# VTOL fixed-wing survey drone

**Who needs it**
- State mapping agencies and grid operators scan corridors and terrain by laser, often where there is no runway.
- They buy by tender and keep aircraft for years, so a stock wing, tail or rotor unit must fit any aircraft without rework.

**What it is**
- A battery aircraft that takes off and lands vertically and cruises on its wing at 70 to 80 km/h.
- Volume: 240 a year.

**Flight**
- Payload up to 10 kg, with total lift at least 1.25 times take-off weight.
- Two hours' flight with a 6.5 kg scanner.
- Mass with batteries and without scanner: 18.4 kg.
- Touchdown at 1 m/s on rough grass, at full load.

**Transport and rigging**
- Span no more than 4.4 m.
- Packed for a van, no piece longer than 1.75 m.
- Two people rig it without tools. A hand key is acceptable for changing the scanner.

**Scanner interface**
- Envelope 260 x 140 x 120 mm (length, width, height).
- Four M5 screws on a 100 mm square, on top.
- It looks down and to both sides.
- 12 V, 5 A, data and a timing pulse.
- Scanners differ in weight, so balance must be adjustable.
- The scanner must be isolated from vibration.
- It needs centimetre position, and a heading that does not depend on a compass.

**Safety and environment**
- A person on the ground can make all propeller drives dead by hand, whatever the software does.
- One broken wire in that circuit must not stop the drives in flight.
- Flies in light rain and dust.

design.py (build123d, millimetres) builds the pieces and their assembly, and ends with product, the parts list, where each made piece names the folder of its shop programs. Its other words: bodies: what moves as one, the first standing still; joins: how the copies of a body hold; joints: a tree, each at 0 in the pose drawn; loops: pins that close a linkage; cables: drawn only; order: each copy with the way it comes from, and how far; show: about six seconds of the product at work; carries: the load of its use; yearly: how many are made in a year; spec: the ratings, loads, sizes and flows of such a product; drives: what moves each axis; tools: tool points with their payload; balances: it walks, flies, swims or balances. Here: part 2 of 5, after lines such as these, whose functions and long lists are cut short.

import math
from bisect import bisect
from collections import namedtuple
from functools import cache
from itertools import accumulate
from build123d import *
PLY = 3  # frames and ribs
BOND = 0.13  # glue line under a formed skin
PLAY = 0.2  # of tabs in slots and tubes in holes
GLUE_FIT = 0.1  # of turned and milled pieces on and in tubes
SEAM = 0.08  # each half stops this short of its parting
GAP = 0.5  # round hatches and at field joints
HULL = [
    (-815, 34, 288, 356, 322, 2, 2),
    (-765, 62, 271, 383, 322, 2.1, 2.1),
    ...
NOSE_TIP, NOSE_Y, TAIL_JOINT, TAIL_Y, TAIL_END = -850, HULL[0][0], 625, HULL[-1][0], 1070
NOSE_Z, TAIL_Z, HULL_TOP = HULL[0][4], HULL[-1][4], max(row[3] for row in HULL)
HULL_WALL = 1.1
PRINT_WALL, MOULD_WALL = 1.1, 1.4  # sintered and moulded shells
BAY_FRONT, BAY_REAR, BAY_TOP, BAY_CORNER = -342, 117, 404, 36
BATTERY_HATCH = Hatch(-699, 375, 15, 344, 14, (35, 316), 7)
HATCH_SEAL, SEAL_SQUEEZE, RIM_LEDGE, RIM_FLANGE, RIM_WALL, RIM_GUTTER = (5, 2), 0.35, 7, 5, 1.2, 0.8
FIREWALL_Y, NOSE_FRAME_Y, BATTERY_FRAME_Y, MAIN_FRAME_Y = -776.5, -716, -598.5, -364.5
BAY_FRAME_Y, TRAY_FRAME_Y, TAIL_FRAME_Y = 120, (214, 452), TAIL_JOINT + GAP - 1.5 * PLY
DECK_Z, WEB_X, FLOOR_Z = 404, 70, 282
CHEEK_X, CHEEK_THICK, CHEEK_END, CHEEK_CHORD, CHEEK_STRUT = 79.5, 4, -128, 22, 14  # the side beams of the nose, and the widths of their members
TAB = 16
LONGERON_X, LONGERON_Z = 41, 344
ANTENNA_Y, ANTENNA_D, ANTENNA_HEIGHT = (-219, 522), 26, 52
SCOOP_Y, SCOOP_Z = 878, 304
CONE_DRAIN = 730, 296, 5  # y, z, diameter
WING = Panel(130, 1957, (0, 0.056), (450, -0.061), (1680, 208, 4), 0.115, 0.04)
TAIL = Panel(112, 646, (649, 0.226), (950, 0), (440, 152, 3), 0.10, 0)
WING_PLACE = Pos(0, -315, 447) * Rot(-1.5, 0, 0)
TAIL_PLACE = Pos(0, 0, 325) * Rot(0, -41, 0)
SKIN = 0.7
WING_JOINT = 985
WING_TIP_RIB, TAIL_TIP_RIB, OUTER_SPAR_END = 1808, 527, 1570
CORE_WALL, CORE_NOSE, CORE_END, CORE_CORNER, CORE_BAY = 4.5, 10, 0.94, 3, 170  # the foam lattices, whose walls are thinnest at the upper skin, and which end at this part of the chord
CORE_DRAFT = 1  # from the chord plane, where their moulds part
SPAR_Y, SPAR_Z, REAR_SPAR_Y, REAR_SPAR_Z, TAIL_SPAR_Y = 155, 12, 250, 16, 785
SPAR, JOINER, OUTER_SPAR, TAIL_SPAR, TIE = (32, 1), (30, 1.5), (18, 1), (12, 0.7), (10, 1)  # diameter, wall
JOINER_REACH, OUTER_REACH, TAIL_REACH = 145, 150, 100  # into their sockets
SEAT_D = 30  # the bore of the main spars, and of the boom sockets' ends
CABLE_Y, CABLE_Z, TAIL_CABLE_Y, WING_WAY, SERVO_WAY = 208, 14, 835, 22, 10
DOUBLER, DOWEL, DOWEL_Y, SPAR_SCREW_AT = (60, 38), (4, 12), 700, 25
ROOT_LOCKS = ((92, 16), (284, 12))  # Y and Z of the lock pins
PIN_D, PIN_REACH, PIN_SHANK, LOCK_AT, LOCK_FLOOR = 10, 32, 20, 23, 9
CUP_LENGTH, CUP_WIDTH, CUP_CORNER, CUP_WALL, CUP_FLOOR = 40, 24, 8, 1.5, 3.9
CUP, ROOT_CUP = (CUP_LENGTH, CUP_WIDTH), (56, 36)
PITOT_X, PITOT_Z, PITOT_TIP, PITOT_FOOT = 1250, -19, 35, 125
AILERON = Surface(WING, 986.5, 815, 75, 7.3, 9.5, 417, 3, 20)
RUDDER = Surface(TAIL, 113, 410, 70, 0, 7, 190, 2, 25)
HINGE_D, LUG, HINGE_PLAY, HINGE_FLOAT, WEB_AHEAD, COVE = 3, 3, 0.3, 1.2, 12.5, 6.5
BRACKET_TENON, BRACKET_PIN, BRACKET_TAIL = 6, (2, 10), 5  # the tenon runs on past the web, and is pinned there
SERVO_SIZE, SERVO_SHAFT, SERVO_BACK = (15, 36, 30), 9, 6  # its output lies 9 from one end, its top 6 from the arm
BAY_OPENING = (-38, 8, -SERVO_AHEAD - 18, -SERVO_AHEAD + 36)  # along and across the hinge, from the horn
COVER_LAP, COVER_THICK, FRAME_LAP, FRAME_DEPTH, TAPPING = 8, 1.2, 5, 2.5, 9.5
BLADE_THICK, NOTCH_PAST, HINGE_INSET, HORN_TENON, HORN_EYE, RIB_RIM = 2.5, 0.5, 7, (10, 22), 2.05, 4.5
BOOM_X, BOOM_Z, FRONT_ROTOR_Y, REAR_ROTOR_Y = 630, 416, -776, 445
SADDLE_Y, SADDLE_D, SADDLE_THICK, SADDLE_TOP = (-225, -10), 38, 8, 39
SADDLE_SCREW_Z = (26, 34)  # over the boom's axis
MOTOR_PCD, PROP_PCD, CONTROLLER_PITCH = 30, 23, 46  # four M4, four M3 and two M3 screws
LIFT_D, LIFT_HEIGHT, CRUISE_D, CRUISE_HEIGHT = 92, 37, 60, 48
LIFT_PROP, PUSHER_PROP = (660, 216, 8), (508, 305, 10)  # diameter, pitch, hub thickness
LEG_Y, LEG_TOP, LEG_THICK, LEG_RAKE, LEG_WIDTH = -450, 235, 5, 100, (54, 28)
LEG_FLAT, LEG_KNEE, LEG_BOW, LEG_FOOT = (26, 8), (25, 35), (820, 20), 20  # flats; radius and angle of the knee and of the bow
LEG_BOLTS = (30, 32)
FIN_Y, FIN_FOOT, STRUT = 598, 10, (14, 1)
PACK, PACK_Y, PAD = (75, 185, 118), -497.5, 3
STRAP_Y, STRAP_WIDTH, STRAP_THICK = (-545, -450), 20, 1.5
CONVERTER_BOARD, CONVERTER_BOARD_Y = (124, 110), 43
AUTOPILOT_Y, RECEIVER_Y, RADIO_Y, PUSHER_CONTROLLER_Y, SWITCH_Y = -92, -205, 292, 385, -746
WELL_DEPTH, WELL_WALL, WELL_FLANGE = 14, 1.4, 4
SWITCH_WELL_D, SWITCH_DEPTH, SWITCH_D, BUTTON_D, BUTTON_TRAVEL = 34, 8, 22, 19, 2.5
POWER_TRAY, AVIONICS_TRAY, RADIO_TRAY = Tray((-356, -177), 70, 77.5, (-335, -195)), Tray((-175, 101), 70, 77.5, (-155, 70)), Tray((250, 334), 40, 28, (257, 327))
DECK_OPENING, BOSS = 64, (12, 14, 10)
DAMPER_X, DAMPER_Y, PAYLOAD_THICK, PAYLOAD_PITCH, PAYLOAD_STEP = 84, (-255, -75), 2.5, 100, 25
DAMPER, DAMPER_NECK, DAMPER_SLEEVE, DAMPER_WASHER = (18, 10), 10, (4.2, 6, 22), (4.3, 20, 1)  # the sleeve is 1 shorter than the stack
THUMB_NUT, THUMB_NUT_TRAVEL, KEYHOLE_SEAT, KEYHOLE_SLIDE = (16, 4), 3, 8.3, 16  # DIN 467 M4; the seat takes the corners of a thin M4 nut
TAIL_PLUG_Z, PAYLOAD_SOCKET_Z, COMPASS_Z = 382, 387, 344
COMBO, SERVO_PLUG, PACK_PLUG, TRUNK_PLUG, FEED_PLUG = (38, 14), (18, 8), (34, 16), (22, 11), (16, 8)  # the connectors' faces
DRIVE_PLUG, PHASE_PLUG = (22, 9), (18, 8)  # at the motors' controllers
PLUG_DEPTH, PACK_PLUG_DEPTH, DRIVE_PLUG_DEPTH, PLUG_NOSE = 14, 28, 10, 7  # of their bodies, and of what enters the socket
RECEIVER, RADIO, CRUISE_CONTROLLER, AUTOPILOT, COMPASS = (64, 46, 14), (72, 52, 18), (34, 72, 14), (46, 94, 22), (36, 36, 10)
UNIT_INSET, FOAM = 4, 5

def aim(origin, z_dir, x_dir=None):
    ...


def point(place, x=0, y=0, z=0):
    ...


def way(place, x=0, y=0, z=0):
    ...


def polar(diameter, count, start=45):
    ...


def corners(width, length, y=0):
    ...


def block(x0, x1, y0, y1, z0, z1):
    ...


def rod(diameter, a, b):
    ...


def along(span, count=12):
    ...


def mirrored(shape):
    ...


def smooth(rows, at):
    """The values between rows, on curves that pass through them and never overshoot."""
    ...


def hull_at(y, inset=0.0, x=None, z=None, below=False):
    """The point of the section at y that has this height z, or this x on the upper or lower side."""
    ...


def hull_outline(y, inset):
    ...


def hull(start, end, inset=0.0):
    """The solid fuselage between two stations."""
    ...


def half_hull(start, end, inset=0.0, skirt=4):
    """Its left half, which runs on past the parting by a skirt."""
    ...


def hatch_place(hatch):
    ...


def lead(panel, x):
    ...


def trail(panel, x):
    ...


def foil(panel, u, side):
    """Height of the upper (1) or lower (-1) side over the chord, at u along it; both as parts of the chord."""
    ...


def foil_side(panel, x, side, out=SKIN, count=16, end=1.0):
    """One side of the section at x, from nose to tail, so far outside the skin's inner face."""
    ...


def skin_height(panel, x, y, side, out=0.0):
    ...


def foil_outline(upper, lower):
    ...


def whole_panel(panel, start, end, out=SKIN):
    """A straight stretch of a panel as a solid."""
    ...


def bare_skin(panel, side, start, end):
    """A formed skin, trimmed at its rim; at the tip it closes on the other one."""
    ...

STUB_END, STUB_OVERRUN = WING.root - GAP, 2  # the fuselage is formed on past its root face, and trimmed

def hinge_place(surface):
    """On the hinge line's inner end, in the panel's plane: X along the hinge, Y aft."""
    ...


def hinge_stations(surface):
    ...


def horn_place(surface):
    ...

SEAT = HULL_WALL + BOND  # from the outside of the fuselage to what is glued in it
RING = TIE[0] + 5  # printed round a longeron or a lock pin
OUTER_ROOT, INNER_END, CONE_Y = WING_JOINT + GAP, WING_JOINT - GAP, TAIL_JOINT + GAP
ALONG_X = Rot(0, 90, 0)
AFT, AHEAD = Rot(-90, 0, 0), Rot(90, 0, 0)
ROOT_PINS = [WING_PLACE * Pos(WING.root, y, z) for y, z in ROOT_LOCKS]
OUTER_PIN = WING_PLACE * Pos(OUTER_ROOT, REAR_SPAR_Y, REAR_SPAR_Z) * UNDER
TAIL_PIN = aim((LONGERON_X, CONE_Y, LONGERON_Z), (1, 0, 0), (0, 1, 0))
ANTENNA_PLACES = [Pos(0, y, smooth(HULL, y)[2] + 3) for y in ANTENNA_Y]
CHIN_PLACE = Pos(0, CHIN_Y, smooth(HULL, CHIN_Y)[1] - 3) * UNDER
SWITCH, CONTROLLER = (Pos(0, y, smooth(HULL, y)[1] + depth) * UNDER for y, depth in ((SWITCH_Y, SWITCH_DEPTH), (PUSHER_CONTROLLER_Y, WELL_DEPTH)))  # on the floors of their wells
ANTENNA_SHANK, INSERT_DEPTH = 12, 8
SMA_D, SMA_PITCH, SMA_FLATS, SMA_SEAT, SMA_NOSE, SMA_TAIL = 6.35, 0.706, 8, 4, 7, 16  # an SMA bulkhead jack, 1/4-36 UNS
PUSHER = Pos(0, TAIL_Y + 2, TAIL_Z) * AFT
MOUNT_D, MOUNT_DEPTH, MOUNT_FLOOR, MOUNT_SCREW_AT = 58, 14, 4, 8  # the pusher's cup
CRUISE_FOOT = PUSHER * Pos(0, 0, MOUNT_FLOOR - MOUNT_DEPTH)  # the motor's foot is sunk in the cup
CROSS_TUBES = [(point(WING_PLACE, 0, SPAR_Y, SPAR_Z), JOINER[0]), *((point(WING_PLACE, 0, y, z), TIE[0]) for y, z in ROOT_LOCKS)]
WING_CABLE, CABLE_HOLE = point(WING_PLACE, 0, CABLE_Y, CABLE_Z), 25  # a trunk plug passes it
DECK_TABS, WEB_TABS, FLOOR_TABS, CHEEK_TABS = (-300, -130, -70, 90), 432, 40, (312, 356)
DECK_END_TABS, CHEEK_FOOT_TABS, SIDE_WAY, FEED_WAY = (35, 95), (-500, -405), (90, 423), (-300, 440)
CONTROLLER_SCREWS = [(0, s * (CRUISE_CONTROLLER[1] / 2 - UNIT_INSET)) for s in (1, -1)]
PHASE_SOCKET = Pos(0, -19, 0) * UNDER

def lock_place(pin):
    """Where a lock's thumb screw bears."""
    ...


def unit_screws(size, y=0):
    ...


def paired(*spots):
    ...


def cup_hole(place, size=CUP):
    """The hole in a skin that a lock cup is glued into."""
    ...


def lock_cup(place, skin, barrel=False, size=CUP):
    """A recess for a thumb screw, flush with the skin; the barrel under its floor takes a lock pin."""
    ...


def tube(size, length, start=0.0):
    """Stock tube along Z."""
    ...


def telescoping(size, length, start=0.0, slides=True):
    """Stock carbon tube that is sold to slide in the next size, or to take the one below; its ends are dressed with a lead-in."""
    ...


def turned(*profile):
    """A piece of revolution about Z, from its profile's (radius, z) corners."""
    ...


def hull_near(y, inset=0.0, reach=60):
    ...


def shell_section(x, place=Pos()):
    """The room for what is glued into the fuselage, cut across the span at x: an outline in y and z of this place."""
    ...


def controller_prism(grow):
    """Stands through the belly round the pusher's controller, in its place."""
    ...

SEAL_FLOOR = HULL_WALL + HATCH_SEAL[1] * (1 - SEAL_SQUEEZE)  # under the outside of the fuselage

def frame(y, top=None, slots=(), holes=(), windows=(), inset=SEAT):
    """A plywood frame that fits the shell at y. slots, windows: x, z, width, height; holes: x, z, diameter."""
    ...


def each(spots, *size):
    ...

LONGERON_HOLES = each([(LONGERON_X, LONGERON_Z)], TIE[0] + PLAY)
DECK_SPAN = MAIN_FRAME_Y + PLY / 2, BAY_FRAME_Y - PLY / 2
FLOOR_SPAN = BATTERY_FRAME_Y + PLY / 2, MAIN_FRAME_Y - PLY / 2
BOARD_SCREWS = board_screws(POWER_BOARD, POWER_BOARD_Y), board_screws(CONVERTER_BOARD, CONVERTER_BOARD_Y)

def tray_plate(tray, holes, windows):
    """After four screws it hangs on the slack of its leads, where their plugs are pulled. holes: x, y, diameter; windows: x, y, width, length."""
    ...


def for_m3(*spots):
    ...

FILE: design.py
def make_avionics_tray():
    return tray_plate(AVIONICS_TRAY, for_m3(*BOARD_SCREWS[1]), [(0, CONVERTER_BOARD_Y, 98, 88), *each([(44, -80)], 28, 108)])


def make_tray_boss():
    """Glued in the corner of deck and web; its insert opens toward Z."""
    with BuildPart() as part:
        Box(*BOSS, align=(Align.CENTER, Align.CENTER, Align.MAX))
        Hole(2.5)
    return part.part


def make_keel_web():
    """Stands on the deck and hangs the fuselage from the wing joiner."""
    foot = DECK_Z + PLY
    with BuildPart() as part:
        with BuildSketch(Plane.YZ):
            with Locations((sum(DECK_SPAN) / 2, foot)):
                Rectangle(DECK_SPAN[1] - DECK_SPAN[0], HULL_TOP - foot, align=(Align.CENTER, Align.MIN))
            add(shell_section(WEB_X + PLY / 2), mode=Mode.INTERSECT)
            with Locations(*[(y, foot - PLY / 2) for y in DECK_TABS]):
                Rectangle(TAB, PLY)
            with Locations((MAIN_FRAME_Y, WEB_TABS - 8), (BAY_FRAME_Y, WEB_TABS - 8)):
                Rectangle(PLY, TAB)
            for p, diameter in (*((p, d + PLAY) for p, d in CROSS_TUBES), (WING_CABLE, CABLE_HOLE)):
                with Locations((p.Y, p.Z)):
                    Circle(diameter / 2, mode=Mode.SUBTRACT)
            with Locations((-295, 442), (40, 435)):
                SlotOverall(80, 26, mode=Mode.SUBTRACT)
        extrude(amount=PLY / 2, both=True)
    return part.part


STUB_RIB_X, STUB_RIB_END = STUB_END - PLY / 2, 438


def make_stub_rib():
    """Shuts the wing's stub against rain, and holds the joiner, the lock pins and the wing's socket; a bead of glue fills the trailing edge behind it."""
    with BuildPart() as part:
        with BuildSketch(Plane.YZ):
            Rectangle(STUB_RIB_END, 100, align=(Align.MIN, Align.CENTER))
            add(shell_section(STUB_END, WING_PLACE), mode=Mode.INTERSECT)
            for y, z, diameter in ((SPAR_Y, SPAR_Z, JOINER[0]), *((y, z, PIN_D) for y, z in ROOT_LOCKS)):
                with Locations((y, z)):
                    Circle((diameter + PLAY) / 2, mode=Mode.SUBTRACT)
            with Locations((CABLE_Y, CABLE_Z)):
                Rectangle(COMBO[0] + PLAY, COMBO[1] + PLAY, mode=Mode.SUBTRACT)
        extrude(amount=PLY / 2, both=True)
    return part.part


def make_battery_floor():
    with BuildPart() as part:
        with BuildSketch():
            with Locations((0, sum(FLOOR_SPAN) / 2)):
                Rectangle(2 * CHEEK_X + CHEEK_THICK, FLOOR_SPAN[1] - FLOOR_SPAN[0])
            with Locations(*paired((FLOOR_TABS, BATTERY_FRAME_Y), (FLOOR_TABS, MAIN_FRAME_Y))):
                Rectangle(TAB, PLY)
            with Locations(*paired(*((CHEEK_X, y) for y in CHEEK_FOOT_TABS))):
                Rectangle(CHEEK_THICK + PLAY, TAB + PLAY, mode=Mode.SUBTRACT)
            with Locations(*paired(*((CHEEK_X, y) for y in STRAP_Y))):
                Rectangle(2 * (CHEEK_X - PACK[0] - 0.2), STRAP_WIDTH + 2, mode=Mode.SUBTRACT)
            with Locations((0, -512), (0, -385)):
                SlotOverall(110, 20, mode=Mode.SUBTRACT)
        extrude(amount=-PLY)
    return part.part


CHEEK_FACE = CHEEK_X + CHEEK_THICK / 2
SILL = hatch_place(BATTERY_HATCH) * Pos(0, 0, -BATTERY_HATCH.skirt - GAP - PLY / 2)  # under the hatch's rim


def cheek_top(y):
    """Ahead of the main frame a cheek stays clear of the hatch and its rim."""
    return hull_at(y, SEAL_FLOOR + RIM_WALL + GAP, x=CHEEK_FACE).Z


def make_battery_cheek():
    """A side beam in one piece: a truss beside the packs, which runs on through the main frame, along the deck, and round wing tie and joiner.
    The pair carries nose, packs and main gear past the neck between hatch and bay."""
    (front, rear), foot, half = FLOOR_SPAN, DECK_Z + PLY, CHEEK_STRUT / 2
    hatch_edge = [(y, cheek_top(y)) for y in along((front, BATTERY_HATCH.y + BATTERY_HATCH.length))]
    posts = front + half, LEG_Y - LEG_SADDLE[1] / 2 - half, rear - CHEEK_CHORD - half
    with BuildSketch() as windows:
        for (a, b), rising in zip(zip(posts, posts[1:]), (False, True)):
            left, right, low = a + half, b - half, FLOOR_Z + CHEEK_STRUT
            bay = [(left, low), (right, low), *((y, cheek_top(y) - 1.5 * CHEEK_CHORD) for y in (right, left))]
            Polygon(*bay, align=None)
            (y0, z0), (y1, z1) = bay[0::2] if rising else bay[1::2]
            with Locations(((y0 + y1) / 2, (z0 + z1) / 2)):
                Rectangle(math.hypot(y1 - y0, z1 - z0), CHEEK_STRUT, math.degrees(math.atan2(z1 - z0, y1 - y0)), mode=Mode.SUBTRACT)
        fillet(windows.vertices(), 5)
    with BuildPart() as part:
        with BuildSketch(Plane.YZ):
            with BuildLine():
                Spline(*hatch_edge)
                Polyline(hatch_edge[-1], (BAY_FRONT, HULL_TOP), (CHEEK_END, HULL_TOP), (CHEEK_END, foot), (rear, foot), (rear, FLOOR_Z), (front, FLOOR_Z), hatch_edge[0])
            make_face()
            add(shell_section(CHEEK_FACE), mode=Mode.INTERSECT)
            with Locations(*[(BATTERY_FRAME_Y, z) for z in CHEEK_TABS]):
                Rectangle(PLY, TAB)
            with Locations(*[(y, FLOOR_Z - PLY / 2) for y in CHEEK_FOOT_TABS]):
                Rectangle(TAB, PLY)
            add(windows.sketch, mode=Mode.SUBTRACT)
            with Locations((rear + PLY / 2, foot)):
                Circle(PLY, mode=Mode.SUBTRACT)
            with Locations(*[(y, foot) for y in (*POWER_TRAY.rows, AVIONICS_TRAY.rows[0])]):
                RectangleRounded(BOSS[1] + 4, 2 * BOSS[2] + 4, 5, mode=Mode.SUBTRACT)
            with Locations((DAMPER_Y[0], foot)):
                RectangleRounded(DAMPER_WASHER[1] + 4, 2 * DAMPER[1] + 14, 6, mode=Mode.SUBTRACT)
            with Locations(FEED_WAY):
                SlotOverall(28, 19, mode=Mode.SUBTRACT)
            for p, diameter in CROSS_TUBES[:2]:
                with Locations((p.Y, p.Z)):
                    Circle((diameter + PLAY) / 2, mode=Mode.SUBTRACT)
        extrude(amount=CHEEK_THICK / 2, both=True)
    return part.part


def make_hatch_sill():
    """Ties a cheek's top to the skin along the hatch, so that neither can bow sideways."""
    slope = math.radians(BATTERY_HATCH.slope)
    span = [(y - SILL.position.Y) / math.cos(slope) + end * GAP for y, end in zip(FLOOR_SPAN, (1, -1))]
    edge = [(hull_at(p.Y, SEAT, z=p.Z).X, at) for at in along(span) for p in [point(SILL, 0, at, PLY / 2)]]
    with BuildPart() as part:
        with BuildSketch():
            with BuildLine():
                Spline(*edge)
                Polyline(edge[-1], (CHEEK_FACE, span[1]), (CHEEK_FACE, span[0]), edge[0])
            make_face()
        extrude(amount=PLY / 2, both=True)
    return part.part


def make_radio_tray():
    return tray_plate(RADIO_TRAY, for_m3(*unit_screws(RADIO, RADIO_Y)), [(0, RADIO_Y, 48, 30)])


def make_tray_bearer():
    """Bridges the longerons under the radio tray."""
    with BuildPart() as part:
        with BuildSketch(Plane.XZ):
            SlotCenterToCenter(2 * LONGERON_X, RING)
            SlotOverall(2 * RADIO_TRAY.x - 12, RING - 6, mode=Mode.SUBTRACT)
            with Locations(*paired((LONGERON_X, 0))):
                Circle((TIE[0] + PLAY) / 2, mode=Mode.SUBTRACT)
        extrude(amount=5.5, both=True)
        with Locations(*paired((RADIO_TRAY.x, 0))):
            Hole(2.5)
    return part.part


def make_battery_pad():
    with BuildPart() as part:
        Box(2 * PACK[0] - 6, PACK[1] - 6, PAD, align=(Align.CENTER, Align.CENTER, Align.MIN))
        fillet(part.edges().filter_by(Axis.Z), 6)
    return part.part


def make_autopilot_pad():
    with BuildPart() as part:
        Box(AUTOPILOT[0] - 4, AUTOPILOT[1] - 4, FOAM, align=(Align.CENTER, Align.CENTER, Align.MIN))
        fillet(part.edges().filter_by(Axis.Z), 4)
    return part.part


LONGERON_SPAN = BAY_FRAME_Y - PLY / 2, CONE_Y - PLY


def make_longeron():
    return tube(TIE, LONGERON_SPAN[1] - LONGERON_SPAN[0])


JOINER_LENGTH, TIE_LENGTH = 2 * (WING.root + JOINER_REACH), 2 * (WING.root - PLY)


def make_wing_joiner():
    return telescoping(JOINER, JOINER_LENGTH, -JOINER_LENGTH / 2)


def make_wing_tie():
    return tube(TIE, TIE_LENGTH, -TIE_LENGTH / 2)


PIN_SHANK_D = TIE[0] - 2 * TIE[1] - 0.1
PIN_PROFILE = [(0, PIN_REACH), (PIN_D / 2 - 1, PIN_REACH), (PIN_D / 2, PIN_REACH - 2), (PIN_D / 2, -PLY), (PIN_SHANK_D / 2, -PLY), (PIN_SHANK_D / 2, 0.5 - PLY - PIN_SHANK), (PIN_SHANK_D / 2 - 0.5, -PLY - PIN_SHANK), (0, -PLY - PIN_SHANK)]
PIN_TURN = aim((0, 0, 0), (1, 0, 0), (0, 1, 0))  # from a pin's place to its own axes


def make_lock_pin():
    """Along Z; its shank is glued in a tube and a thumb screw enters it along Y."""
    with BuildPart() as part:
        add(turned(*PIN_PROFILE))
        add(rod(4, (0, -PIN_D, LOCK_AT), (0, PIN_D, LOCK_AT)), mode=Mode.SUBTRACT)
    return part.part


def make_payload_plate():
    """Screwed to the scanner on the bench, by four M5 button heads in one of three places that trim the balance. Its keyholes go over four thumb nuts,
    it is pushed aft and hangs; the nuts then lift its round seats over the sleeve nuts, where it can't slide back."""
    width, length, rim = 2 * DAMPER_X, DAMPER_Y[1] - DAMPER_Y[0], THUMB_NUT[0] / 2 + 1
    eyes = corners(width, length, KEYHOLE_SLIDE)
    with BuildPart() as part:
        with BuildSketch():
            with Locations((0, KEYHOLE_SLIDE / 2)):
                RectangleRounded(width + 2 * rim, length + KEYHOLE_SLIDE + 2 * rim, rim)
            with Locations(*eyes):
                Circle(rim + 4)
            with Locations((0, length / 2 + 30), (0, -length / 2 - 30)):
                RectangleRounded(PAYLOAD_PITCH - 24, 100, 24, mode=Mode.SUBTRACT)
            with Locations(*paired((DAMPER_X + rim + 2, KEYHOLE_SLIDE / 2))):
                RectangleRounded(56, length - 48, 24, mode=Mode.SUBTRACT)
            RectangleRounded(PAYLOAD_PITCH - 16, PAYLOAD_PITCH + 6, 20, mode=Mode.SUBTRACT)
            with Locations(*eyes):
                Circle((THUMB_NUT[0] + 1) / 2, mode=Mode.SUBTRACT)
            with GridLocations(width, length, 2, 2):
                Circle(KEYHOLE_SEAT / 2, mode=Mode.SUBTRACT)
                Rectangle(4.5, KEYHOLE_SLIDE, align=(Align.CENTER, Align.MIN), mode=Mode.SUBTRACT)
            with GridLocations(PAYLOAD_PITCH, PAYLOAD_PITCH, 2, 2), GridLocations(0, PAYLOAD_STEP, 1, 3):
                Circle(2.75, mode=Mode.SUBTRACT)
        extrude(amount=-PAYLOAD_THICK)
    return part.part


def antenna_foot(place, diameter):
    """Levels the skin for an antenna; its SMA jack stands in a hexagon pocket, with the nut on top."""
    with BuildPart() as part:
        Cylinder(diameter / 2, 8, align=(Align.CENTER, Align.CENTER, Align.MAX))
        add(hull_near(round(place.position.Y), -BOND).moved(place.inverse()), mode=Mode.SUBTRACT)
        Cylinder(ANTENNA_SHANK / 2, 12, align=(Align.CENTER, Align.CENTER, Align.MAX))
        Hole(3.25)
        with BuildSketch(Plane.XY.offset(-SMA_SEAT)):
            RegularPolygon((SMA_FLATS + PLAY) / 2, 6, major_radius=False)
        extrude(amount=-12, mode=Mode.SUBTRACT)
    return part.part


def make_front_antenna_foot():
    return antenna_foot(ANTENNA_PLACES[0], ANTENNA_D)


def make_rear_antenna_foot():
    return antenna_foot(ANTENNA_PLACES[1], ANTENNA_D)


def make_chin_antenna_foot():
    return antenna_foot(CHIN_PLACE, 20)


CONTROLLER_FLANGE = PUSHER_CONTROLLER_Y - CRUISE_CONTROLLER[1] / 2 - WELL_WALL - WELL_FLANGE, TRAY_FRAME_Y[1] - PLY


def well(place, outline, half, span):
    """A recess in the belly; outline(grow) stands through it. Its flange lies inside the skin, and backs the seam over this span."""
    skin_ = lambda inset: hull_near(round(place.position.Y), inset, 80).moved(place.inverse())
    flange = block(-half - WELL_FLANGE, half + WELL_FLANGE, *span, 200, 320).moved(place.inverse())
    with BuildPart() as part:
        add(outline(WELL_WALL) & skin_(0))
        add((flange & skin_(SEAT)) - skin_(SEAT + WELL_WALL))
        add(Pos(0, 0, PLY) * outline(0), mode=Mode.SUBTRACT)
    return part.part


def make_switch_well():
    """A shallow dish under the nose, whose rim guards the stop button; it is reached from ahead of the aircraft."""
    outline = lambda grow: rod(SWITCH_WELL_D - PLAY + 2 * (grow - WELL_WALL), (0, 0, -PLY), (0, 0, 2 * WELL_DEPTH))
    with BuildPart() as part:
        add(well(SWITCH, outline, SWITCH_WELL_D / 2, (FIREWALL_Y + PLY, NOSE_FRAME_Y - PLY)))
        Hole(SWITCH_D / 2 + PLAY)
    return part.part


def make_controller_well():
    """Holds the pusher's controller flush in the belly, with its fins in the airstream. The controller has no leads: it closes a window
    in the floor, through which both plugs are pushed on from the rear hatch."""
    with BuildPart() as part:
        add(well(CONTROLLER, lambda grow: controller_prism(grow + PLAY), CRUISE_CONTROLLER[0] / 2 + WELL_WALL, CONTROLLER_FLANGE))
        with BuildSketch():
            RectangleRounded(DRIVE_PLUG[0] + 4, CRUISE_CONTROLLER[1] - 28, 3)
        extrude(amount=-PLY, mode=Mode.SUBTRACT)
        with Locations(*CONTROLLER_SCREWS):
            Hole(1.7)
    return part.part


# The tail's root fairing: x, and how far the section has grown fore, aft, round the nose and into the cone
FLARE = [(TAIL.root - GAP, 0, 0, 0, 0), (92, 1, 0.5, 0.3, 0.7), (72, 5, 1.5, 1, 1.9), (50, 8, 4, 2, 3.8), (22, 8, 10, 3, 6.5)]
FLARE_ROOM = 0.96, 0.001  # the hollow ends at this part of the chord, later as it grows
FLARE_EDGE = 25  # where the fairing ends, before it grows too thin to mould
FLARE_HOLES = [(TAIL_SPAR_Y, TAIL_SPAR[0] + PLAY), (TAIL_CABLE_Y, SERVO_WAY), (DOWEL_Y, DOWEL[0] + PLAY / 2)]


def flared(x, fore, aft, swell, fillet_, wall):
    """The root section of the tail, moved in to x and grown."""
    sides, shift = [], TAIL.lead[1] * (TAIL.root - x)
    end = min(FLARE_ROOM[0] + FLARE_ROOM[1] * fillet_, 0.99) if wall else 1
    for side in (1, -1):
        points = foil_side(TAIL, TAIL.root, side, SKIN - 1.1 * wall, end=end)
        us = [end * (k / (len(points) - 1)) ** 2 for k in range(len(points))]
        grow = lambda u: 3 * swell * math.sqrt(u) * (1 - u) ** 5 + fillet_ * 2 * math.sqrt(u) * (1 - 0.97 * u)
        sides.append([Vector(x, p.Y - (fore + shift) * (1 - u) ** 3 + aft * u**4, p.Z + side * grow(u)) for p, u in zip(points, us)])
    return foil_outline(*sides)


@cache
def flare(wall=0.0):
    first, *rows, last = FLARE
    return Solid.make_loft([flared(*row, wall) for row in [(first[0] - wall, *first[1:]), *rows, (last[0] - wall, *last[1:])]])


def flare_seat():
    """The cone under the fairing, in the tail's plane."""
    return hull(580, TAIL_Y, -BOND).moved(TAIL_PLACE.inverse())


def flare_trim():
    """All that lies inboard of the fairing's edge."""
    return block(0, FLARE_EDGE, 580, TAIL_Y, -100, 100)


def flare_core():
    """The hollow of the fairing, with the holes in its face and the collars round them."""
    face, depth = TAIL.root - GAP, 3
    pins = [rod(d, (face - 2 * depth, y, 0), (face, y, 0)) for y, d in FLARE_HOLES]
    collars = [rod(d + 3, (face - MOULD_WALL - depth, y, 0), (face, y, 0)) for y, d in FLARE_HOLES]
    return flare(MOULD_WALL) - collars + pins


@cache
def make_left_tail_fairing():
    with BuildPart() as part:
        add(flare())
        add(flare_core(), mode=Mode.SUBTRACT)
        add(flare_seat(), mode=Mode.SUBTRACT)
        add(flare_trim(), mode=Mode.SUBTRACT)
    return part.part


def make_right_tail_fairing():
    return mirrored(make_left_tail_fairing())


# ---------------------------------------------------------------- tail cone
CONE_END_Y, CONE_LAP = TAIL_Y - MOUNT_DEPTH - 2, 10
CONE_FRAME_Y, SPAR_FRAME_Y = CONE_Y + PLY / 2, TAIL_SPAR_Y - TAIL_SPAR[0] / 2 - 1.5 - PLY / 2
CONE_PORTS = [(TAIL_SPAR_Y, 363, 18), (TAIL_CABLE_Y, 360, 14), (SCOOP_Y + 2, SCOOP_Z + 1, 9), CONE_DRAIN]  # y, z, diameter
MOUNT_SCREWS = [PUSHER * Rot(0, 0, 45 + 90 * k) * Pos(MOUNT_D / 2 + 2.5, 0, -MOUNT_SCREW_AT) * ALONG_X for k in range(4)]


@cache
def make_left_cone_half():
    with BuildPart() as part:
        add(half_hull(CONE_Y - 2, CONE_END_Y + 2) - half_hull(CONE_Y - 4, CONE_END_Y + 4, HULL_WALL, 5))
        add(block(SEAM, 200, CONE_Y, CONE_END_Y, 0, 600), mode=Mode.INTERSECT)
        add([cup_hole(lock_place(TAIL_PIN)), *(rod(d, (0, y, z), (100, y, z)) for y, z, d in CONE_PORTS)], mode=Mode.SUBTRACT)
    return part.part


def make_right_cone_half():
    return mirrored(make_left_cone_half())


@cache
def make_left_tail_cup():
    return lock_cup(lock_place(TAIL_PIN), hull_near(650), barrel=True)


def make_right_tail_cup():
    return mirrored(make_left_tail_cup())


def make_cone_spigot():
    """Enters the end of the fuselage, and bears on the tail frame."""
    return frame(CONE_Y - PLY / 2, None, [(0, TAIL_PLUG_Z, COMBO[0] + 1, COMBO[1] + 1)], LONGERON_HOLES, [(0, 326, 52, 66)], SEAT + PLAY)


def make_cone_frame():
    return frame(CONE_FRAME_Y, None, [(0, TAIL_PLUG_Z, *COMBO)], LONGERON_HOLES, [(0, 326, 52, 66)])


SPAR_SCREW = TAIL_PLACE * Pos(SPAR_SCREW_AT, SPAR_FRAME_Y - PLY / 2, 0) * AHEAD  # reached through the open cone
YOKE_SOCKET = TAIL.root - TAIL_REACH, 46  # along the span
YOKE_DEPTH = PLY + TAIL_SPAR[0] + 3 + INSERT_DEPTH  # from the frame's face to the end of the screw's boss


def make_spar_frame():
    return frame(SPAR_FRAME_Y, holes=each([(SPAR_SCREW.position.X, SPAR_SCREW.position.Z)], 4.5), windows=[(0, 308, 52, 32)])


def make_spar_yoke():
    """Glued on its frame; each tail spar slides in, and a cross screw keeps it there."""
    r, (inner, outer) = TAIL_SPAR[0] / 2 + 1.5, YOKE_SOCKET
    with BuildPart() as part:
        add(TAIL_PLACE * block(0, outer, TAIL_SPAR_Y - r, TAIL_SPAR_Y + r, -r, r))
        add(SPAR_SCREW * rod(11, (0, 0, -PLY), (0, 0, -YOKE_DEPTH)))
        add(TAIL_PLACE * rod(TAIL_SPAR[0] + PLAY / 2, (inner, TAIL_SPAR_Y, 0), (outer, TAIL_SPAR_Y, 0)), mode=Mode.SUBTRACT)
        add([SPAR_SCREW * rod(d, (0, 0, z), (0, 0, -YOKE_DEPTH)) for d, z in ((4.2, 0), (5, INSERT_DEPTH - YOKE_DEPTH))], mode=Mode.SUBTRACT)
        split(bisect_by=Plane.YZ)
        mirror(about=Plane.YZ)
    return part.part


def make_cone_end():
    """Closes the tail cone, and takes the pusher's mount."""
    with BuildPart() as part:
        add(hull(CONE_END_Y + SEAM, TAIL_Y))
        add(hull(CONE_END_Y - CONE_LAP, CONE_END_Y + 1, SEAT))
        add(PUSHER * rod(MOUNT_D + PLAY, (0, 0, 0), (0, 0, -40)), mode=Mode.SUBTRACT)
        add([p * turned((0, -4), (1.7, -4), (1.7, 0), (3.3, 0), (3.3, 4), (0, 4)) for p in MOUNT_SCREWS], mode=Mode.SUBTRACT)
    return part.part


def scoop(grow):
    rows = [(SCOOP_Y - 24, 2), (SCOOP_Y - 6, 7), (SCOOP_Y + 14 + (grow < 0), 9)]
    return Solid.make_loft([Wire.make_circle(r + grow, Plane(hull_at(y, 0.5, z=SCOOP_Z), (1, 0, 0), (0, 1, 0))) for y, r in rows])


@cache
def make_left_air_scoop():
    """An outlet for cooling air, open aft."""
    with BuildPart() as part:
        add(scoop(0))
        add([scoop(-PRINT_WALL), hull_near(SCOOP_Y, -BOND)], mode=Mode.SUBTRACT)
    return part.part


def make_right_air_scoop():
    return mirrored(make_left_air_scoop())


PUSHER_MOUNT_PROFILE = [
    (MOUNT_D / 2 - 3, 0), (MOUNT_D / 2 + 2.5, 0), (MOUNT_D / 2 + 2.5, -2), (MOUNT_D / 2, -2), (MOUNT_D / 2, 0.5 - MOUNT_DEPTH), (MOUNT_D / 2 - 0.5, -MOUNT_DEPTH),
    (7, -MOUNT_DEPTH), (7, MOUNT_FLOOR - MOUNT_DEPTH), (MOUNT_D / 2 - 3, MOUNT_FLOOR - MOUNT_DEPTH),
]
MOUNT_VENTS, MOUNT_VENT_D, PLUG_WINDOW = polar(38, 4, 0)[:3], 10, (25, 10)


def make_pusher_mount():
    """A cup for the motor's foot; the phase plug passes the window in its floor."""
    with BuildPart() as part:
        add(turned(*PUSHER_MOUNT_PROFILE))
        with Locations(*polar(MOTOR_PCD, 4)):
            Hole(2.25)
        with Locations(*MOUNT_VENTS):
            Hole(MOUNT_VENT_D / 2)
        with BuildSketch():
            with Locations(PHASE_SOCKET.position):
                SlotOverall(*PLUG_WINDOW)
        extrude(amount=-MOUNT_DEPTH, mode=Mode.SUBTRACT)
        add([rod(3, (x * 0.8, y * 0.8, -MOUNT_SCREW_AT), (x * 1.1, y * 1.1, -MOUNT_SCREW_AT)) for x, y in polar(MOUNT_D, 4)], mode=Mode.SUBTRACT)
    return part.part

SPINNER_LENGTH = TAIL_END - point(CRUISE_FOOT, z=CRUISE_HEIGHT + PUSHER_PROP[2]).Y
SPINNER_D, SPINNER_RIM, SPINNER_THREAD, SPINNER_FLATS = 28, 6, 12, 22
SPINNER_SEAT, SPINNER_BORES = 17.5, (3.2, 6.2)  # of its lock screw


def make_spinner_nut():
    """Clamps the pusher on its M8 shaft, with flats for a 22 mm spanner. An M3 screw in the shaft's end locks it: their pitches differ, so the two jam."""
    with BuildPart() as part:
        with BuildSketch(Plane.XZ):
            with BuildLine():
                Polyline((SPINNER_D / 2, SPINNER_RIM), (SPINNER_D / 2, 0), (4, 0), (4, SPINNER_THREAD), (3.4, SPINNER_THREAD), (3.4, SPINNER_THREAD + 2), (0, SPINNER_THREAD + 4), (0, SPINNER_LENGTH))
                RadiusArc((0, SPINNER_LENGTH), (SPINNER_D / 2, SPINNER_RIM), SPINNER_LENGTH - SPINNER_RIM)
            make_face()
        revolve(axis=Axis.Z)
        add([rod(d, (0, 0, z), (0, 0, SPINNER_LENGTH)) for d, z in zip(SPINNER_BORES, (0, SPINNER_SEAT))], mode=Mode.SUBTRACT)
        with Locations(*[(x, 0, SPINNER_RIM / 2) for x, _ in paired((SPINNER_FLATS / 2 + 5, 0))]):
            Box(10, SPINNER_D, SPINNER_LENGTH, align=(Align.CENTER, Align.CENTER, Align.MIN), mode=Mode.SUBTRACT)
    return part.part


NOSE = Pos(0, NOSE_Y - SEAM, NOSE_Z) * AHEAD
CONE_LENGTH = NOSE.position.Y - NOSE_TIP


def make_nose_cone():
    """A fixed cap; the fuselage's halves close over its lap."""
    base, room = HULL[0][1] - 0.3, lambda inset: hull(NOSE_Y - 4, TAIL_JOINT + 4, inset)
    lap = (room(SEAT) & block(-60, 60, NOSE_Y - 1, NOSE_Y + CONE_LAP, 200, 400)) - room(SEAT + RIM_WALL)
    with BuildPart() as part:
        with BuildSketch(Plane.XZ):
            with BuildLine():
                Spline((base, 0), (28, 12), (19.5, 23.5), (10, 31.5), (0, CONE_LENGTH), tangents=((-0.45, 1), (-1, 0)))
                Line((0, CONE_LENGTH), (0, CONE_LENGTH - MOULD_WALL))
                Spline((0, CONE_LENGTH - MOULD_WALL), (9.3, 30.3), (18.5, 22.5), (26.8, 11.3), (base - 3.7, 3), tangents=((1, 0), (0.3, -1)))
                Polyline((base - 3.7, 3), (base - 3.7, 0), (base, 0))
            make_face()
        revolve(axis=Axis.Z)
        add(lap.moved(NOSE.inverse()))
    return part.part


# ---------------------------------------------------------------- landing gear
def leg_runs():
    """The bow from its middle to the left foot: length along the middle of the sheet, and the angle turned."""
    arc = lambda radius, angle: ((radius + LEG_THICK / 2) * math.radians(angle), angle)
    return [(LEG_FLAT[0], 0), arc(*LEG_KNEE), (LEG_FLAT[1], 0), arc(*LEG_BOW), (LEG_FOOT, 0)]


def leg_edges(s):
    """Front and rear edge, so far along the bow."""
    t = min(max((s - LEG_FLAT[0]) / (sum(run for run, _ in leg_runs()) - LEG_FLAT[0] - LEG_FOOT), 0), 1)
    width = LEG_WIDTH[0] + t * (LEG_WIDTH[1] - LEG_WIDTH[0])
    return -t * LEG_RAKE - width / 2, -t * LEG_RAKE + width / 2


def leg_place(s):
    """On the middle of the sheet, so far along the bow, X running on."""
    place = Pos(0, 0, -LEG_THICK / 2)
    for run, angle in leg_runs():
        part, s = min(s, run), max(s - run, 0)
        radius = run / math.radians(angle) if angle else 0
        place *= Pos(0, 0, -radius) * Rot(0, angle * part / run, 0) * Pos(0, 0, radius) if angle else Pos(part, 0, 0)
    return place


LEG_MARKS = [0, *accumulate(run for run, _ in leg_runs())]
LEG_PLACE = Pos(0, LEG_Y, LEG_TOP)
BOOT_PLACE = LEG_PLACE * leg_place(LEG_MARKS[-1]) * aim((0, -LEG_RAKE, 0), (-1, 0, 0), (0, 1, 0))
BOOT_DEPTH = 14


def make_leg_bow():
    section = lambda s: leg_place(s) * Wire.make_polygon([(0, leg_edges(s)[k], z * LEG_THICK / 2) for k, z in ((0, -1), (1, -1), (1, 1), (0, 1))])
    runs = [Solid.make_loft([section(s) for s in along(span, 8 if angle else 1)]) for span, (_, angle) in zip(zip(LEG_MARKS, LEG_MARKS[1:]), leg_runs())]
    with BuildPart() as part:
        add(runs)
        mirror(about=Plane.YZ)
        with GridLocations(*LEG_BOLTS, 2, 2):
            Hole(2.75)
    return part.part


def make_leg_boot():
    radius = BOOT_PLACE.position.Z
    with BuildPart() as part:
        with BuildSketch(Plane.YZ):
            Circle(radius)
            Rectangle(2 * radius, BOOT_DEPTH, align=(Align.CENTER, Align.MIN))
        extrude(amount=LEG_WIDTH[1] / 2 + 2, both=True)
        Box(LEG_WIDTH[1], LEG_THICK, BOOT_DEPTH, align=(Align.CENTER, Align.CENTER, Align.MIN), mode=Mode.SUBTRACT)
    return part.part


LEG_NUT_Z, LEG_SADDLE, LEG_RAIL = 17, (150, 80), 6


def make_leg_pad():
    """Fills the room between the bow and the belly."""
    with BuildPart() as part:
        with BuildSketch():
            RectangleRounded(2 * LEG_FLAT[0], LEG_WIDTH[0], 6)
        extrude(amount=14)
        add(hull_near(LEG_Y, -0.05).moved(LEG_PLACE.inverse()), mode=Mode.SUBTRACT)
        with GridLocations(*LEG_BOLTS, 2, 2):
            Hole(2.75)
    return part.part


def make_leg_saddle():
    """Spreads the legs' load into the battery floor and holds their nuts."""
    top = FLOOR_Z - PLY - LEG_TOP
    with BuildPart() as part:
        Box(*LEG_SADDLE, top, align=(Align.CENTER, Align.CENTER, Align.MIN))
        with Locations(*[(x, 0, 0) for x, _ in paired((52, 0))]):
            Box(52, LEG_SADDLE[1] - 2 * LEG_RAIL, 2 * top + 2, mode=Mode.SUBTRACT)
        with Locations((0, 0, LEG_NUT_Z + 4)):
            Box(47, LEG_SADDLE[1] - 2 * LEG_RAIL, top, align=(Align.CENTER, Align.CENTER, Align.MIN), mode=Mode.SUBTRACT)
        with Locations((0, STRAP_Y[1] - LEG_Y, top)):
            Box(LEG_SADDLE[0] + 2, STRAP_WIDTH + 2, 2 * STRAP_THICK + 1, mode=Mode.SUBTRACT)
        add(hull_near(LEG_Y, SEAT).moved(LEG_PLACE.inverse()), mode=Mode.INTERSECT)
        with BuildSketch(Plane.XY.offset(LEG_NUT_Z)):
            with GridLocations(*LEG_BOLTS, 2, 2):
                RegularPolygon(4.1, 6, major_radius=False)
        extrude(amount=5, mode=Mode.SUBTRACT)
        with GridLocations(*LEG_BOLTS, 2, 2):
            Hole(2.75)
    return part.part


FIN = [(FIN_FOOT, 38, 16.5), (100, 70, 17.5), (200, 112, 19), (292, 166, 21)]  # height, chord, thickness
STRUT_TOP = LONGERON_Z - 2
STRUT_SEAT = 76, 2 * (TAIL_FRAME_Y - PLY / 2 - FIN_Y), 1.6  # width, length and thickness of the socket's seat in the belly


def fin_body(wall):
    def section(z, chord, thick):
        shape, end = WING._replace(thick=(thick - 1) / chord, camber=0), 0.86 if wall else 1
        half = [(-0.3 * chord + 1.3 * wall * (1 - u) ** 8 + u * chord, chord * foil(shape, u, 1) + 0.5 * math.sqrt(u) - wall * min(8 * math.sqrt(u), 1)) for u in (end * (k / 12) ** 2 for k in range(13))]
        return foil_outline(*([Vector(s * x, y, z) for y, x in half] for s in (1, -1)))

    return Solid.make_loft([section(z + (15 if wall and z == FIN_FOOT else wall), *size) for z, *size in FIN])


def make_ventral_fin():
    """Fairs the tail strut and guards the pusher."""
    cone_way = lambda clear: Solid.extrude(Face(hull_outline(TAIL_JOINT, -clear)).translate((0, -FIN_Y - 4 * clear, 0)), (0, 120, 0))
    with BuildPart() as part:
        add(fin_body(0))
        add([fin_body(PRINT_WALL) - cone_way(GAP + PRINT_WALL), cone_way(GAP)], mode=Mode.SUBTRACT)
        add(rod(STRUT[0] + PLAY, (0, 0, 0), (0, 0, STRUT_TOP)), mode=Mode.SUBTRACT)
        add(hull(500, 760, -BOND).translate((0, -FIN_Y, 0)), mode=Mode.SUBTRACT)
    return part.part


def make_tail_strut():
    return tube(STRUT, STRUT_TOP - FIN_FOOT)


def make_strut_socket():
    """A bulkhead from the longerons down to the belly, glued to the skin across its seam and to the tail frame.
    Its sleeve holds the strut right down to the skin, so a side load on the foot bears on the sleeve."""
    (width, length, thick), depth = STRUT_SEAT, LONGERON_Z - smooth(HULL, FIN_Y)[1] + 5
    skin_ = lambda inset: hull_near(FIN_Y, inset).translate((0, -FIN_Y, -LONGERON_Z))
    with BuildPart() as part:
        add(block(-width / 2, width / 2, -length / 2, length / 2, -depth, -depth / 2) - skin_(SEAT + thick))
        with BuildSketch(Plane.XZ):
            with Locations((0, 6)):
                Rectangle(160, depth + 6, align=(Align.CENTER, Align.MAX))
            with Locations(*paired((30, -26))):
                Ellipse(14, 15, mode=Mode.SUBTRACT)
        extrude(amount=PLY / 2, both=True)
        add(rod(STRUT[0] + 6, (0, 0, -depth), (0, 0, 6)))
        add(skin_(SEAT), mode=Mode.INTERSECT)
        add([rod(RING, (x, -length / 2, 0), (x, length / 2, 0)) for x in (LONGERON_X, -LONGERON_X)])
        add([rod(TIE[0] + PLAY, (x, -length, 0), (x, length, 0)) for x in (LONGERON_X, -LONGERON_X)], mode=Mode.SUBTRACT)
        add(rod(STRUT[0] + PLAY, (0, 0, -depth), (0, 0, STRUT_TOP - LONGERON_Z)), mode=Mode.SUBTRACT)
    return part.part


# ---------------------------------------------------------------- wing and tail skins
SADDLES = [Pos(BOOM_X, y, BOOM_Z) for y in SADDLE_Y]
BOOM_CABLE_D, PITOT_HOLE, PITOT_BODY, PITOT_BACK = 18, 6, 11, -4
INNER_SPAN, OUTER_SPAN, TAIL_SPAN = (WING.root, INNER_END), (OUTER_ROOT, WING.tip), (TAIL.root, TAIL.tip)


def on_wing(place):
    return WING_PLACE.inverse() * place


def bay_prism(grow):
    """Stands across a servo bay, in the horn's place."""
    x0, x1, y0, y1 = BAY_OPENING
    with BuildSketch(Plane.XY.offset(-40)) as outline:
        with Locations(((x0 + x1) / 2, (y0 + y1) / 2)):
            RectangleRounded(x1 - x0 + 2 * grow, y1 - y0 + 2 * grow, max(grow - 3, 1))
    return Solid.extrude(outline.sketch.face(), (0, 0, 40))


def surface_room(surface):
    return hinge_place(surface) * block(-20, surface.length + 1, -COVE, 120, -50, 50)


def saddle_slot(place):
    centre = point(on_wing(place), z=SADDLE_D / 2)
    with BuildSketch(Plane((centre.X, centre.Y, -30))) as outline:
        RectangleRounded(SADDLE_D + 2, SADDLE_THICK + 2, 1.6)
    return Solid.extrude(outline.sketch.face(), (0, 0, 40))


def upright_hole(x, y, diameter):
    return rod(diameter, (x, y, -30), (x, y, 5))


def skin(panel, side, span, *openings):
    with BuildPart() as part:
        add(bare_skin(panel, side, *span))
        add(list(openings), mode=Mode.SUBTRACT)
    return part.part


UPPER_INNER_CUTS = [cup_hole(on_wing(lock_place(pin)), ROOT_CUP) for pin in ROOT_PINS]
LOWER_INNER_CUTS = [*map(saddle_slot, SADDLES), upright_hole(BOOM_X, CABLE_Y, BOOM_CABLE_D + 2)]
LOWER_OUTER_CUTS = [horn_place(AILERON) * bay_prism(COVER_LAP), cup_hole(on_wing(lock_place(OUTER_PIN)))]
LOWER_TAIL_CUTS = [horn_place(RUDDER) * bay_prism(COVER_LAP)]
PITOT_CUT = upright_hole(PITOT_X, PITOT_FOOT, PITOT_HOLE)


@cache
def make_left_upper_inner_skin():
    return skin(WING, 1, INNER_SPAN, *UPPER_INNER_CUTS)


def make_right_upper_inner_skin():
    return mirrored(make_left_upper_inner_skin())


@cache
def make_left_lower_inner_skin():
    return skin(WING, -1, INNER_SPAN, *LOWER_INNER_CUTS)


def make_right_lower_inner_skin():
    return mirrored(make_left_lower_inner_skin())


@cache
def make_left_upper_outer_skin():
    return skin(WING, 1, OUTER_SPAN, surface_room(AILERON))


def make_right_upper_outer_skin():
    return mirrored(make_left_upper_outer_skin())


def make_left_lower_outer_skin():
    return skin(WING, -1, OUTER_SPAN, surface_room(AILERON), *LOWER_OUTER_CUTS, PITOT_CUT)


def make_right_lower_outer_skin():
    return mirrored(skin(WING, -1, OUTER_SPAN, surface_room(AILERON), *LOWER_OUTER_CUTS))


@cache
def make_left_upper_tail_skin():
    return skin(TAIL, 1, TAIL_SPAN, surface_room(RUDDER))


def make_right_upper_tail_skin():
    return mirrored(make_left_upper_tail_skin())


@cache
def make_left_lower_tail_skin():
    return skin(TAIL, -1, TAIL_SPAN, surface_room(RUDDER), *LOWER_TAIL_CUTS)


def make_right_lower_tail_skin():
    return mirrored(make_left_lower_tail_skin())


def wing_cup(pin, size=CUP):
    place = on_wing(lock_place(pin))
    return lock_cup(place, whole_panel(WING, place.position.X - size[0], place.position.X + size[0]), True, size)


@cache
def make_left_front_root_cup():
    return wing_cup(ROOT_PINS[0], ROOT_CUP)


def make_right_front_root_cup():
    return mirrored(make_left_front_root_cup())


@cache
def make_left_rear_root_cup():
    return wing_cup(ROOT_PINS[1], ROOT_CUP)


def make_right_rear_root_cup():
    return mirrored(make_left_rear_root_cup())


@cache
def make_left_outer_cup():
    return wing_cup(OUTER_PIN)


def make_right_outer_cup():
    return mirrored(make_left_outer_cup())


BOOM_RIBS = BOOM_X - (SADDLE_D + PLY) / 2, BOOM_X + (SADDLE_D + PLY) / 2
INNER_STATIONS = WING.root + PLY / 2, *BOOM_RIBS, INNER_END - PLY / 2
OUTER_STATIONS, TAIL_STATIONS = (OUTER_ROOT + PLY / 2, WING_TIP_RIB), (TAIL.root + PLY / 2, TAIL_TIP_RIB)
OUTER_SPAR_SPAN = OUTER_ROOT - OUTER_REACH, OUTER_SPAR_END
TAIL_SPAR_SPAN = TAIL.root - TAIL_REACH, TAIL_TIP_RIB + PLY / 2
BUSH_LENGTH = 12


def web_front(surface, x):
    """Where ribs and cores end, ahead of a control surface."""
    return trail(surface.panel, x) - (surface.chord + WEB_AHEAD + PLY) * math.hypot(1, surface.panel.trail[1])


def inner_outline(panel, x):
    """Of what is glued between the skins."""
    return foil_outline(*(foil_side(panel, x, side, -BOND, end=CORE_END) for side in (1, -1)))


def lightening(panel, x, end, taken):
    """Round holes between the stretches of the chord that are taken: y, z, diameter."""
    nose, chord, holes = lead(panel, x), trail(panel, x) - lead(panel, x), []
    for y in range(round(nose) + 12, round(end)):
        top, bottom = (chord * foil(panel, (y - nose) / chord, side) for side in (1, -1))
        r = round((top - bottom) / 2 - RIB_RIM)
        if r >= 3 and nose + 2 * RIB_RIM < y - r and y + r < end - RIB_RIM and all(abs(y - at) >= r + half + RIB_RIM for at, half in taken):
            holes.append((y, round((top + bottom) / 2), 2 * r))
            taken = [*taken, (y, r)]
    return holes


def rib(panel, x, holes, plug=None, surface=None, doubled=False):
    """holes: y, z, diameter. A rib ahead of a control surface ends at the hinge web."""
    face = x + PLY / 2
    outline = Face(inner_outline(panel, face))
    end = web_front(surface, face) if surface else outline.bounding_box().max.Y
    taken = [(y, max(d / 2, 4)) for y, _, d in holes] + ([(CABLE_Y, plug[0] / 2)] if plug else []) + [(SPAR_Y, DOUBLER[0] / 2 - RIB_RIM)] * doubled
    with BuildPart() as part:
        with BuildSketch(Plane.YZ):
            add(Plane.YZ.offset(face).to_local_coords(outline))
            if surface:
                with Locations((end, 0)):
                    Rectangle(200, 100, align=(Align.MIN, Align.CENTER), mode=Mode.SUBTRACT)
            if plug:
                with Locations((CABLE_Y, CABLE_Z)):
                    Rectangle(plug[0] + PLAY, plug[1] + PLAY, mode=Mode.SUBTRACT)
            for y, z, diameter in holes + lightening(panel, face, end, taken):
                with Locations((y, z)):
                    Circle(diameter / 2, mode=Mode.SUBTRACT)
        extrude(amount=PLY / 2, both=True)
    return part.part


def inner_rib(k):
    x, last = INNER_STATIONS[k], k == len(INNER_STATIONS) - 1
    holes = [(SPAR_Y, SPAR_Z, SPAR[0] + PLAY), (REAR_SPAR_Y, REAR_SPAR_Z, TIE[0] + PLAY)]
    if k == 0:
        return rib(WING, x, holes + [(y, z, PIN_D + PLAY) for y, z in ROOT_LOCKS], COMBO, doubled=True)
    if x in BOOM_RIBS:
        holes += [(p.Y, p.Z, 3.4) for p in (point(on_wing(saddle), z=z) for saddle in SADDLES for z in SADDLE_SCREW_Z)]
    return rib(WING, x, holes, SERVO_PLUG) if last else rib(WING, x, holes + [(CABLE_Y, CABLE_Z, WING_WAY)], doubled=x in BOOM_RIBS)


def make_root_rib():
    return inner_rib(0)


def make_inboard_boom_rib():
    return inner_rib(1)


def make_outboard_boom_rib():
    return inner_rib(2)


def make_end_rib():
    return inner_rib(3)


def make_outer_root_rib():
    return rib(WING, OUTER_STATIONS[0], [(SPAR_Y, SPAR_Z, OUTER_SPAR[0] + PLAY), (REAR_SPAR_Y, REAR_SPAR_Z, PIN_D + PLAY)], SERVO_PLUG, AILERON)


def make_wing_tip_rib():
    return rib(WING, WING_TIP_RIB, [])


def make_tail_root_rib():
    return rib(TAIL, TAIL_STATIONS[0], [(TAIL_SPAR_Y, 0, TAIL_SPAR[0] + PLAY), (TAIL_CABLE_Y, 0, SERVO_WAY), (DOWEL_Y, 0, DOWEL[0] + PLAY)], surface=RUDDER)


def make_tail_tip_rib():
    return rib(TAIL, TAIL_TIP_RIB, [(TAIL_SPAR_Y, 0, TAIL_SPAR[0] + PLAY)])


DOUBLER_STATIONS = [*(INNER_STATIONS[0] + k * PLY for k in (1, 2, 3)), BOOM_RIBS[0] + PLY, BOOM_RIBS[1] - PLY]


def make_spar_doubler():
    """Lengthens the glued seats that pass the boom's torque into the main spar and out at the root."""
    with BuildPart() as part:
        with BuildSketch(Plane.YZ):
            Ellipse(DOUBLER[0] / 2, DOUBLER[1] / 2)
            Circle((SPAR[0] + PLAY) / 2, mode=Mode.SUBTRACT)
        extrude(amount=PLY / 2, both=True)
    return part.part


def web_place(surface):
    """X runs forward through the web, Y along the hinge."""
    return hinge_place(surface) * Pos(0, -WEB_AHEAD - PLY / 2, 0) * Rot(0, 0, -90)


def hinge_web(surface, tip_rib):
    """Closes a panel ahead of its control surface, and takes the tenons of the hinge brackets."""
    place = web_place(surface)
    length = (tip_rib - PLY / 2 - point(place, -PLY / 2).X) / way(place, y=1).X
    edge = lambda side: [(s, skin_height(surface.panel, p.X, p.Y, side, -BOND) - surface.height) for s in along((0, length), 8) for p in [point(place, -PLY / 2, s)]]
    top, bottom = edge(1), edge(-1)
    with BuildPart() as part:
        with BuildSketch(Plane.YZ):
            Polygon(*bottom, *top[::-1], align=None)
            with Locations(*[(s, 0) for s in hinge_stations(surface)]):
                Rectangle(LUG + PLAY, BRACKET_TENON + PLAY, mode=Mode.SUBTRACT)
        extrude(amount=PLY / 2, both=True)
    return part.part


def make_aileron_web():
    return hinge_web(AILERON, WING_TIP_RIB)


def make_ruddervator_web():
    return hinge_web(RUDDER, TAIL_TIP_RIB)


SPAR_SEAT = OUTER_REACH - PLY - 2 * GAP
SPAR_LENGTH, REAR_SPAR_LENGTH, OUTER_SPAR_LENGTH = INNER_END - WING.root, OUTER_ROOT - PLY - WING.root, OUTER_SPAR_SPAN[1] - OUTER_SPAR_SPAN[0]


def make_main_spar():
    """Takes the joiner at its root, and the two bushes at its other end, which are glued in on a setting mandrel."""
    return telescoping(SPAR, SPAR_LENGTH, slides=False)


def make_rear_spar():
    return tube(TIE, REAR_SPAR_LENGTH)


def make_outer_spar():
    return telescoping(OUTER_SPAR, OUTER_SPAR_LENGTH)


def make_tail_spar():
    with BuildPart() as part:
        add(tube(TAIL_SPAR, TAIL_SPAR_SPAN[1] - TAIL_SPAR_SPAN[0]))
        with Locations(Pos(0, 0, SPAR_SCREW_AT - TAIL_SPAR_SPAN[0]) * AFT):
            Hole(2.1)
    return part.part


BUSH_D, BUSH_BORE = SEAT_D - GLUE_FIT / 2, OUTER_SPAR[0]
BUSH_PROFILE = [(BUSH_BORE / 2 + 2, 0), (BUSH_D / 2 - 0.3, 0), (BUSH_D / 2, -0.3), (BUSH_D / 2, -BUSH_LENGTH), (BUSH_BORE / 2, -BUSH_LENGTH), (BUSH_BORE / 2, -2)]


def make_spar_bush():
    """Two of them step the main spar's bore down to the outer spar."""
    return turned(*BUSH_PROFILE)


# Cores: lattices of rigid foam, glued to both skins all over. They back the seam at the nose, and space the ribs.
# Over a cell of 20 the skin buckles at 10 MPa; level flight at full load asks 3 MPa at the root, and less toward the tip.
# cells: their width at each end; spars, leads: y, z, width, and the x where each ends; pockets: x0, x1, y0, y1, and the height of the roof
Core = namedtuple("Core", "panel ribs cells spars leads pockets surface")
THROUGH, HEAD_ROOM, LEAD_WAY = 60, 4.5, 18


def round_about(x, y, length, width, roof=THROUGH):
    return x - length / 2, x + length / 2, y - width / 2, y + width / 2, roof


def surface_pockets(surface, roof):
    """Room for the pinned tenons of the hinge brackets, and for the servo in its frame."""
    pins = (point(hinge_place(surface), x, -WEB_AHEAD - PLY) for x in hinge_stations(surface))
    bay = (horn_place(surface) * bay_prism(COVER_LAP + FRAME_LAP + GAP)).bounding_box()
    return [*(round_about(p.X, p.Y, BRACKET_PIN[1] + 4, 2 * BRACKET_TAIL + 2) for p in pins), (bay.min.X, bay.max.X, bay.min.Y, bay.max.Y + PLY, roof)]


SADDLE_TOPS = [point(on_wing(saddle), z=SADDLE_TOP) for saddle in SADDLES]
INNER_SPARS = (SPAR_Y, SPAR_Z, SPAR[0], INNER_END), (REAR_SPAR_Y, REAR_SPAR_Z, TIE[0], INNER_END)
INNER_LEADS, ROOT_FACE, OUTER_FACE = (CABLE_Y, CABLE_Z, LEAD_WAY, INNER_END), WING.root + PLY, OUTER_ROOT + PLY
SCREW_POCKETS = [[round_about(x, p.Y, PLY + 2 * HEAD_ROOM, 10) for p in SADDLE_TOPS] for x in BOOM_RIBS]
ROOT_CORE = Core(WING, INNER_STATIONS[:2], (20, 20), INNER_SPARS, INNER_LEADS, [
    *(round_about(ROOT_FACE, y, 2 * ROOT_CUP[0] + 2, ROOT_CUP[1] + 2) for y, _ in ROOT_LOCKS),
    (WING.root, ROOT_FACE + 4 * PLY, SPAR_Y - DOUBLER[0] / 2 - 1, CABLE_Y + COMBO[0] / 2 + 1, THROUGH),
    *SCREW_POCKETS[0],
], None)
BOOM_CORE = Core(WING, BOOM_RIBS, (22, 22), INNER_SPARS, INNER_LEADS, [
    *(round_about(x, SPAR_Y, 3 * PLY + 1, DOUBLER[0] + 2) for x in BOOM_RIBS),
    *(round_about(BOOM_X, p.Y, 2 * SADDLE_D, SADDLE_THICK + 4, p.Z + 1) for p in SADDLE_TOPS),
], None)
PLUG_POCKET = round_about(WING_JOINT, CABLE_Y, 2 * PLUG_DEPTH + 2, SERVO_PLUG[0] + 2)
END_CORE = Core(WING, INNER_STATIONS[2:], (22, 26), INNER_SPARS, INNER_LEADS, [*SCREW_POCKETS[1], PLUG_POCKET], None)
OUTER_CORE = Core(WING, OUTER_STATIONS, (20, 50), [(SPAR_Y, SPAR_Z, OUTER_SPAR[0], OUTER_SPAR_END)], (CABLE_Y, CABLE_Z, LEAD_WAY, horn_place(AILERON).position.X), [
    round_about(OUTER_FACE, REAR_SPAR_Y, 2 * CUP_LENGTH + 2, CUP_WIDTH + 2),
    PLUG_POCKET,
    (PITOT_X - 3, PITOT_X + 3, PITOT_FOOT - 3, CABLE_Y, 2),
    *surface_pockets(AILERON, AILERON.height + SERVO_SIZE[0] / 2 + 1),
], AILERON)
TAIL_CORE = Core(TAIL, TAIL_STATIONS, (28, 45), [(TAIL_SPAR_Y, 0, TAIL_SPAR[0], TAIL.tip)], (TAIL_CABLE_Y, 0, SERVO_WAY, horn_place(RUDDER).position.X), [
    round_about(TAIL.root, DOWEL_Y, DOWEL[1] + 2, DOWEL[0] + 2),
    *surface_pockets(RUDDER, THROUGH),
], RUDDER)


def core_span(core):
    return core.ribs[0] + PLY / 2 + BOND, core.ribs[1] - PLY / 2 - BOND


CORE_SLOPE = math.tan(math.radians(CORE_DRAFT))


def blade(waist):
    """The room of both halves' steel, which meets at this outline in the chord plane and widens away from it."""
    prism = Solid.extrude(waist, (0, 0, THROUGH))
    half = prism.draft(prism.faces().filter_by(Plane.XY, reverse=True), Plane.XY, -CORE_DRAFT)
    return half.fuse(half.mirror(Plane.XY))


def ridge(x0, x1, y0, y1, roof):
    """The room of the lower half's steel, which widens downward from its roof."""
    spread = (roof + 30) * CORE_SLOPE
    return Solid.make_wedge(x1 - x0 + 2 * spread, roof + 30, y1 - y0 + 2 * spread, spread, spread, x1 - x0 + spread, y1 - y0 + spread, Plane((x0 - spread, y1 + spread, -30), (1, 0, 0), (0, -1, 0)))
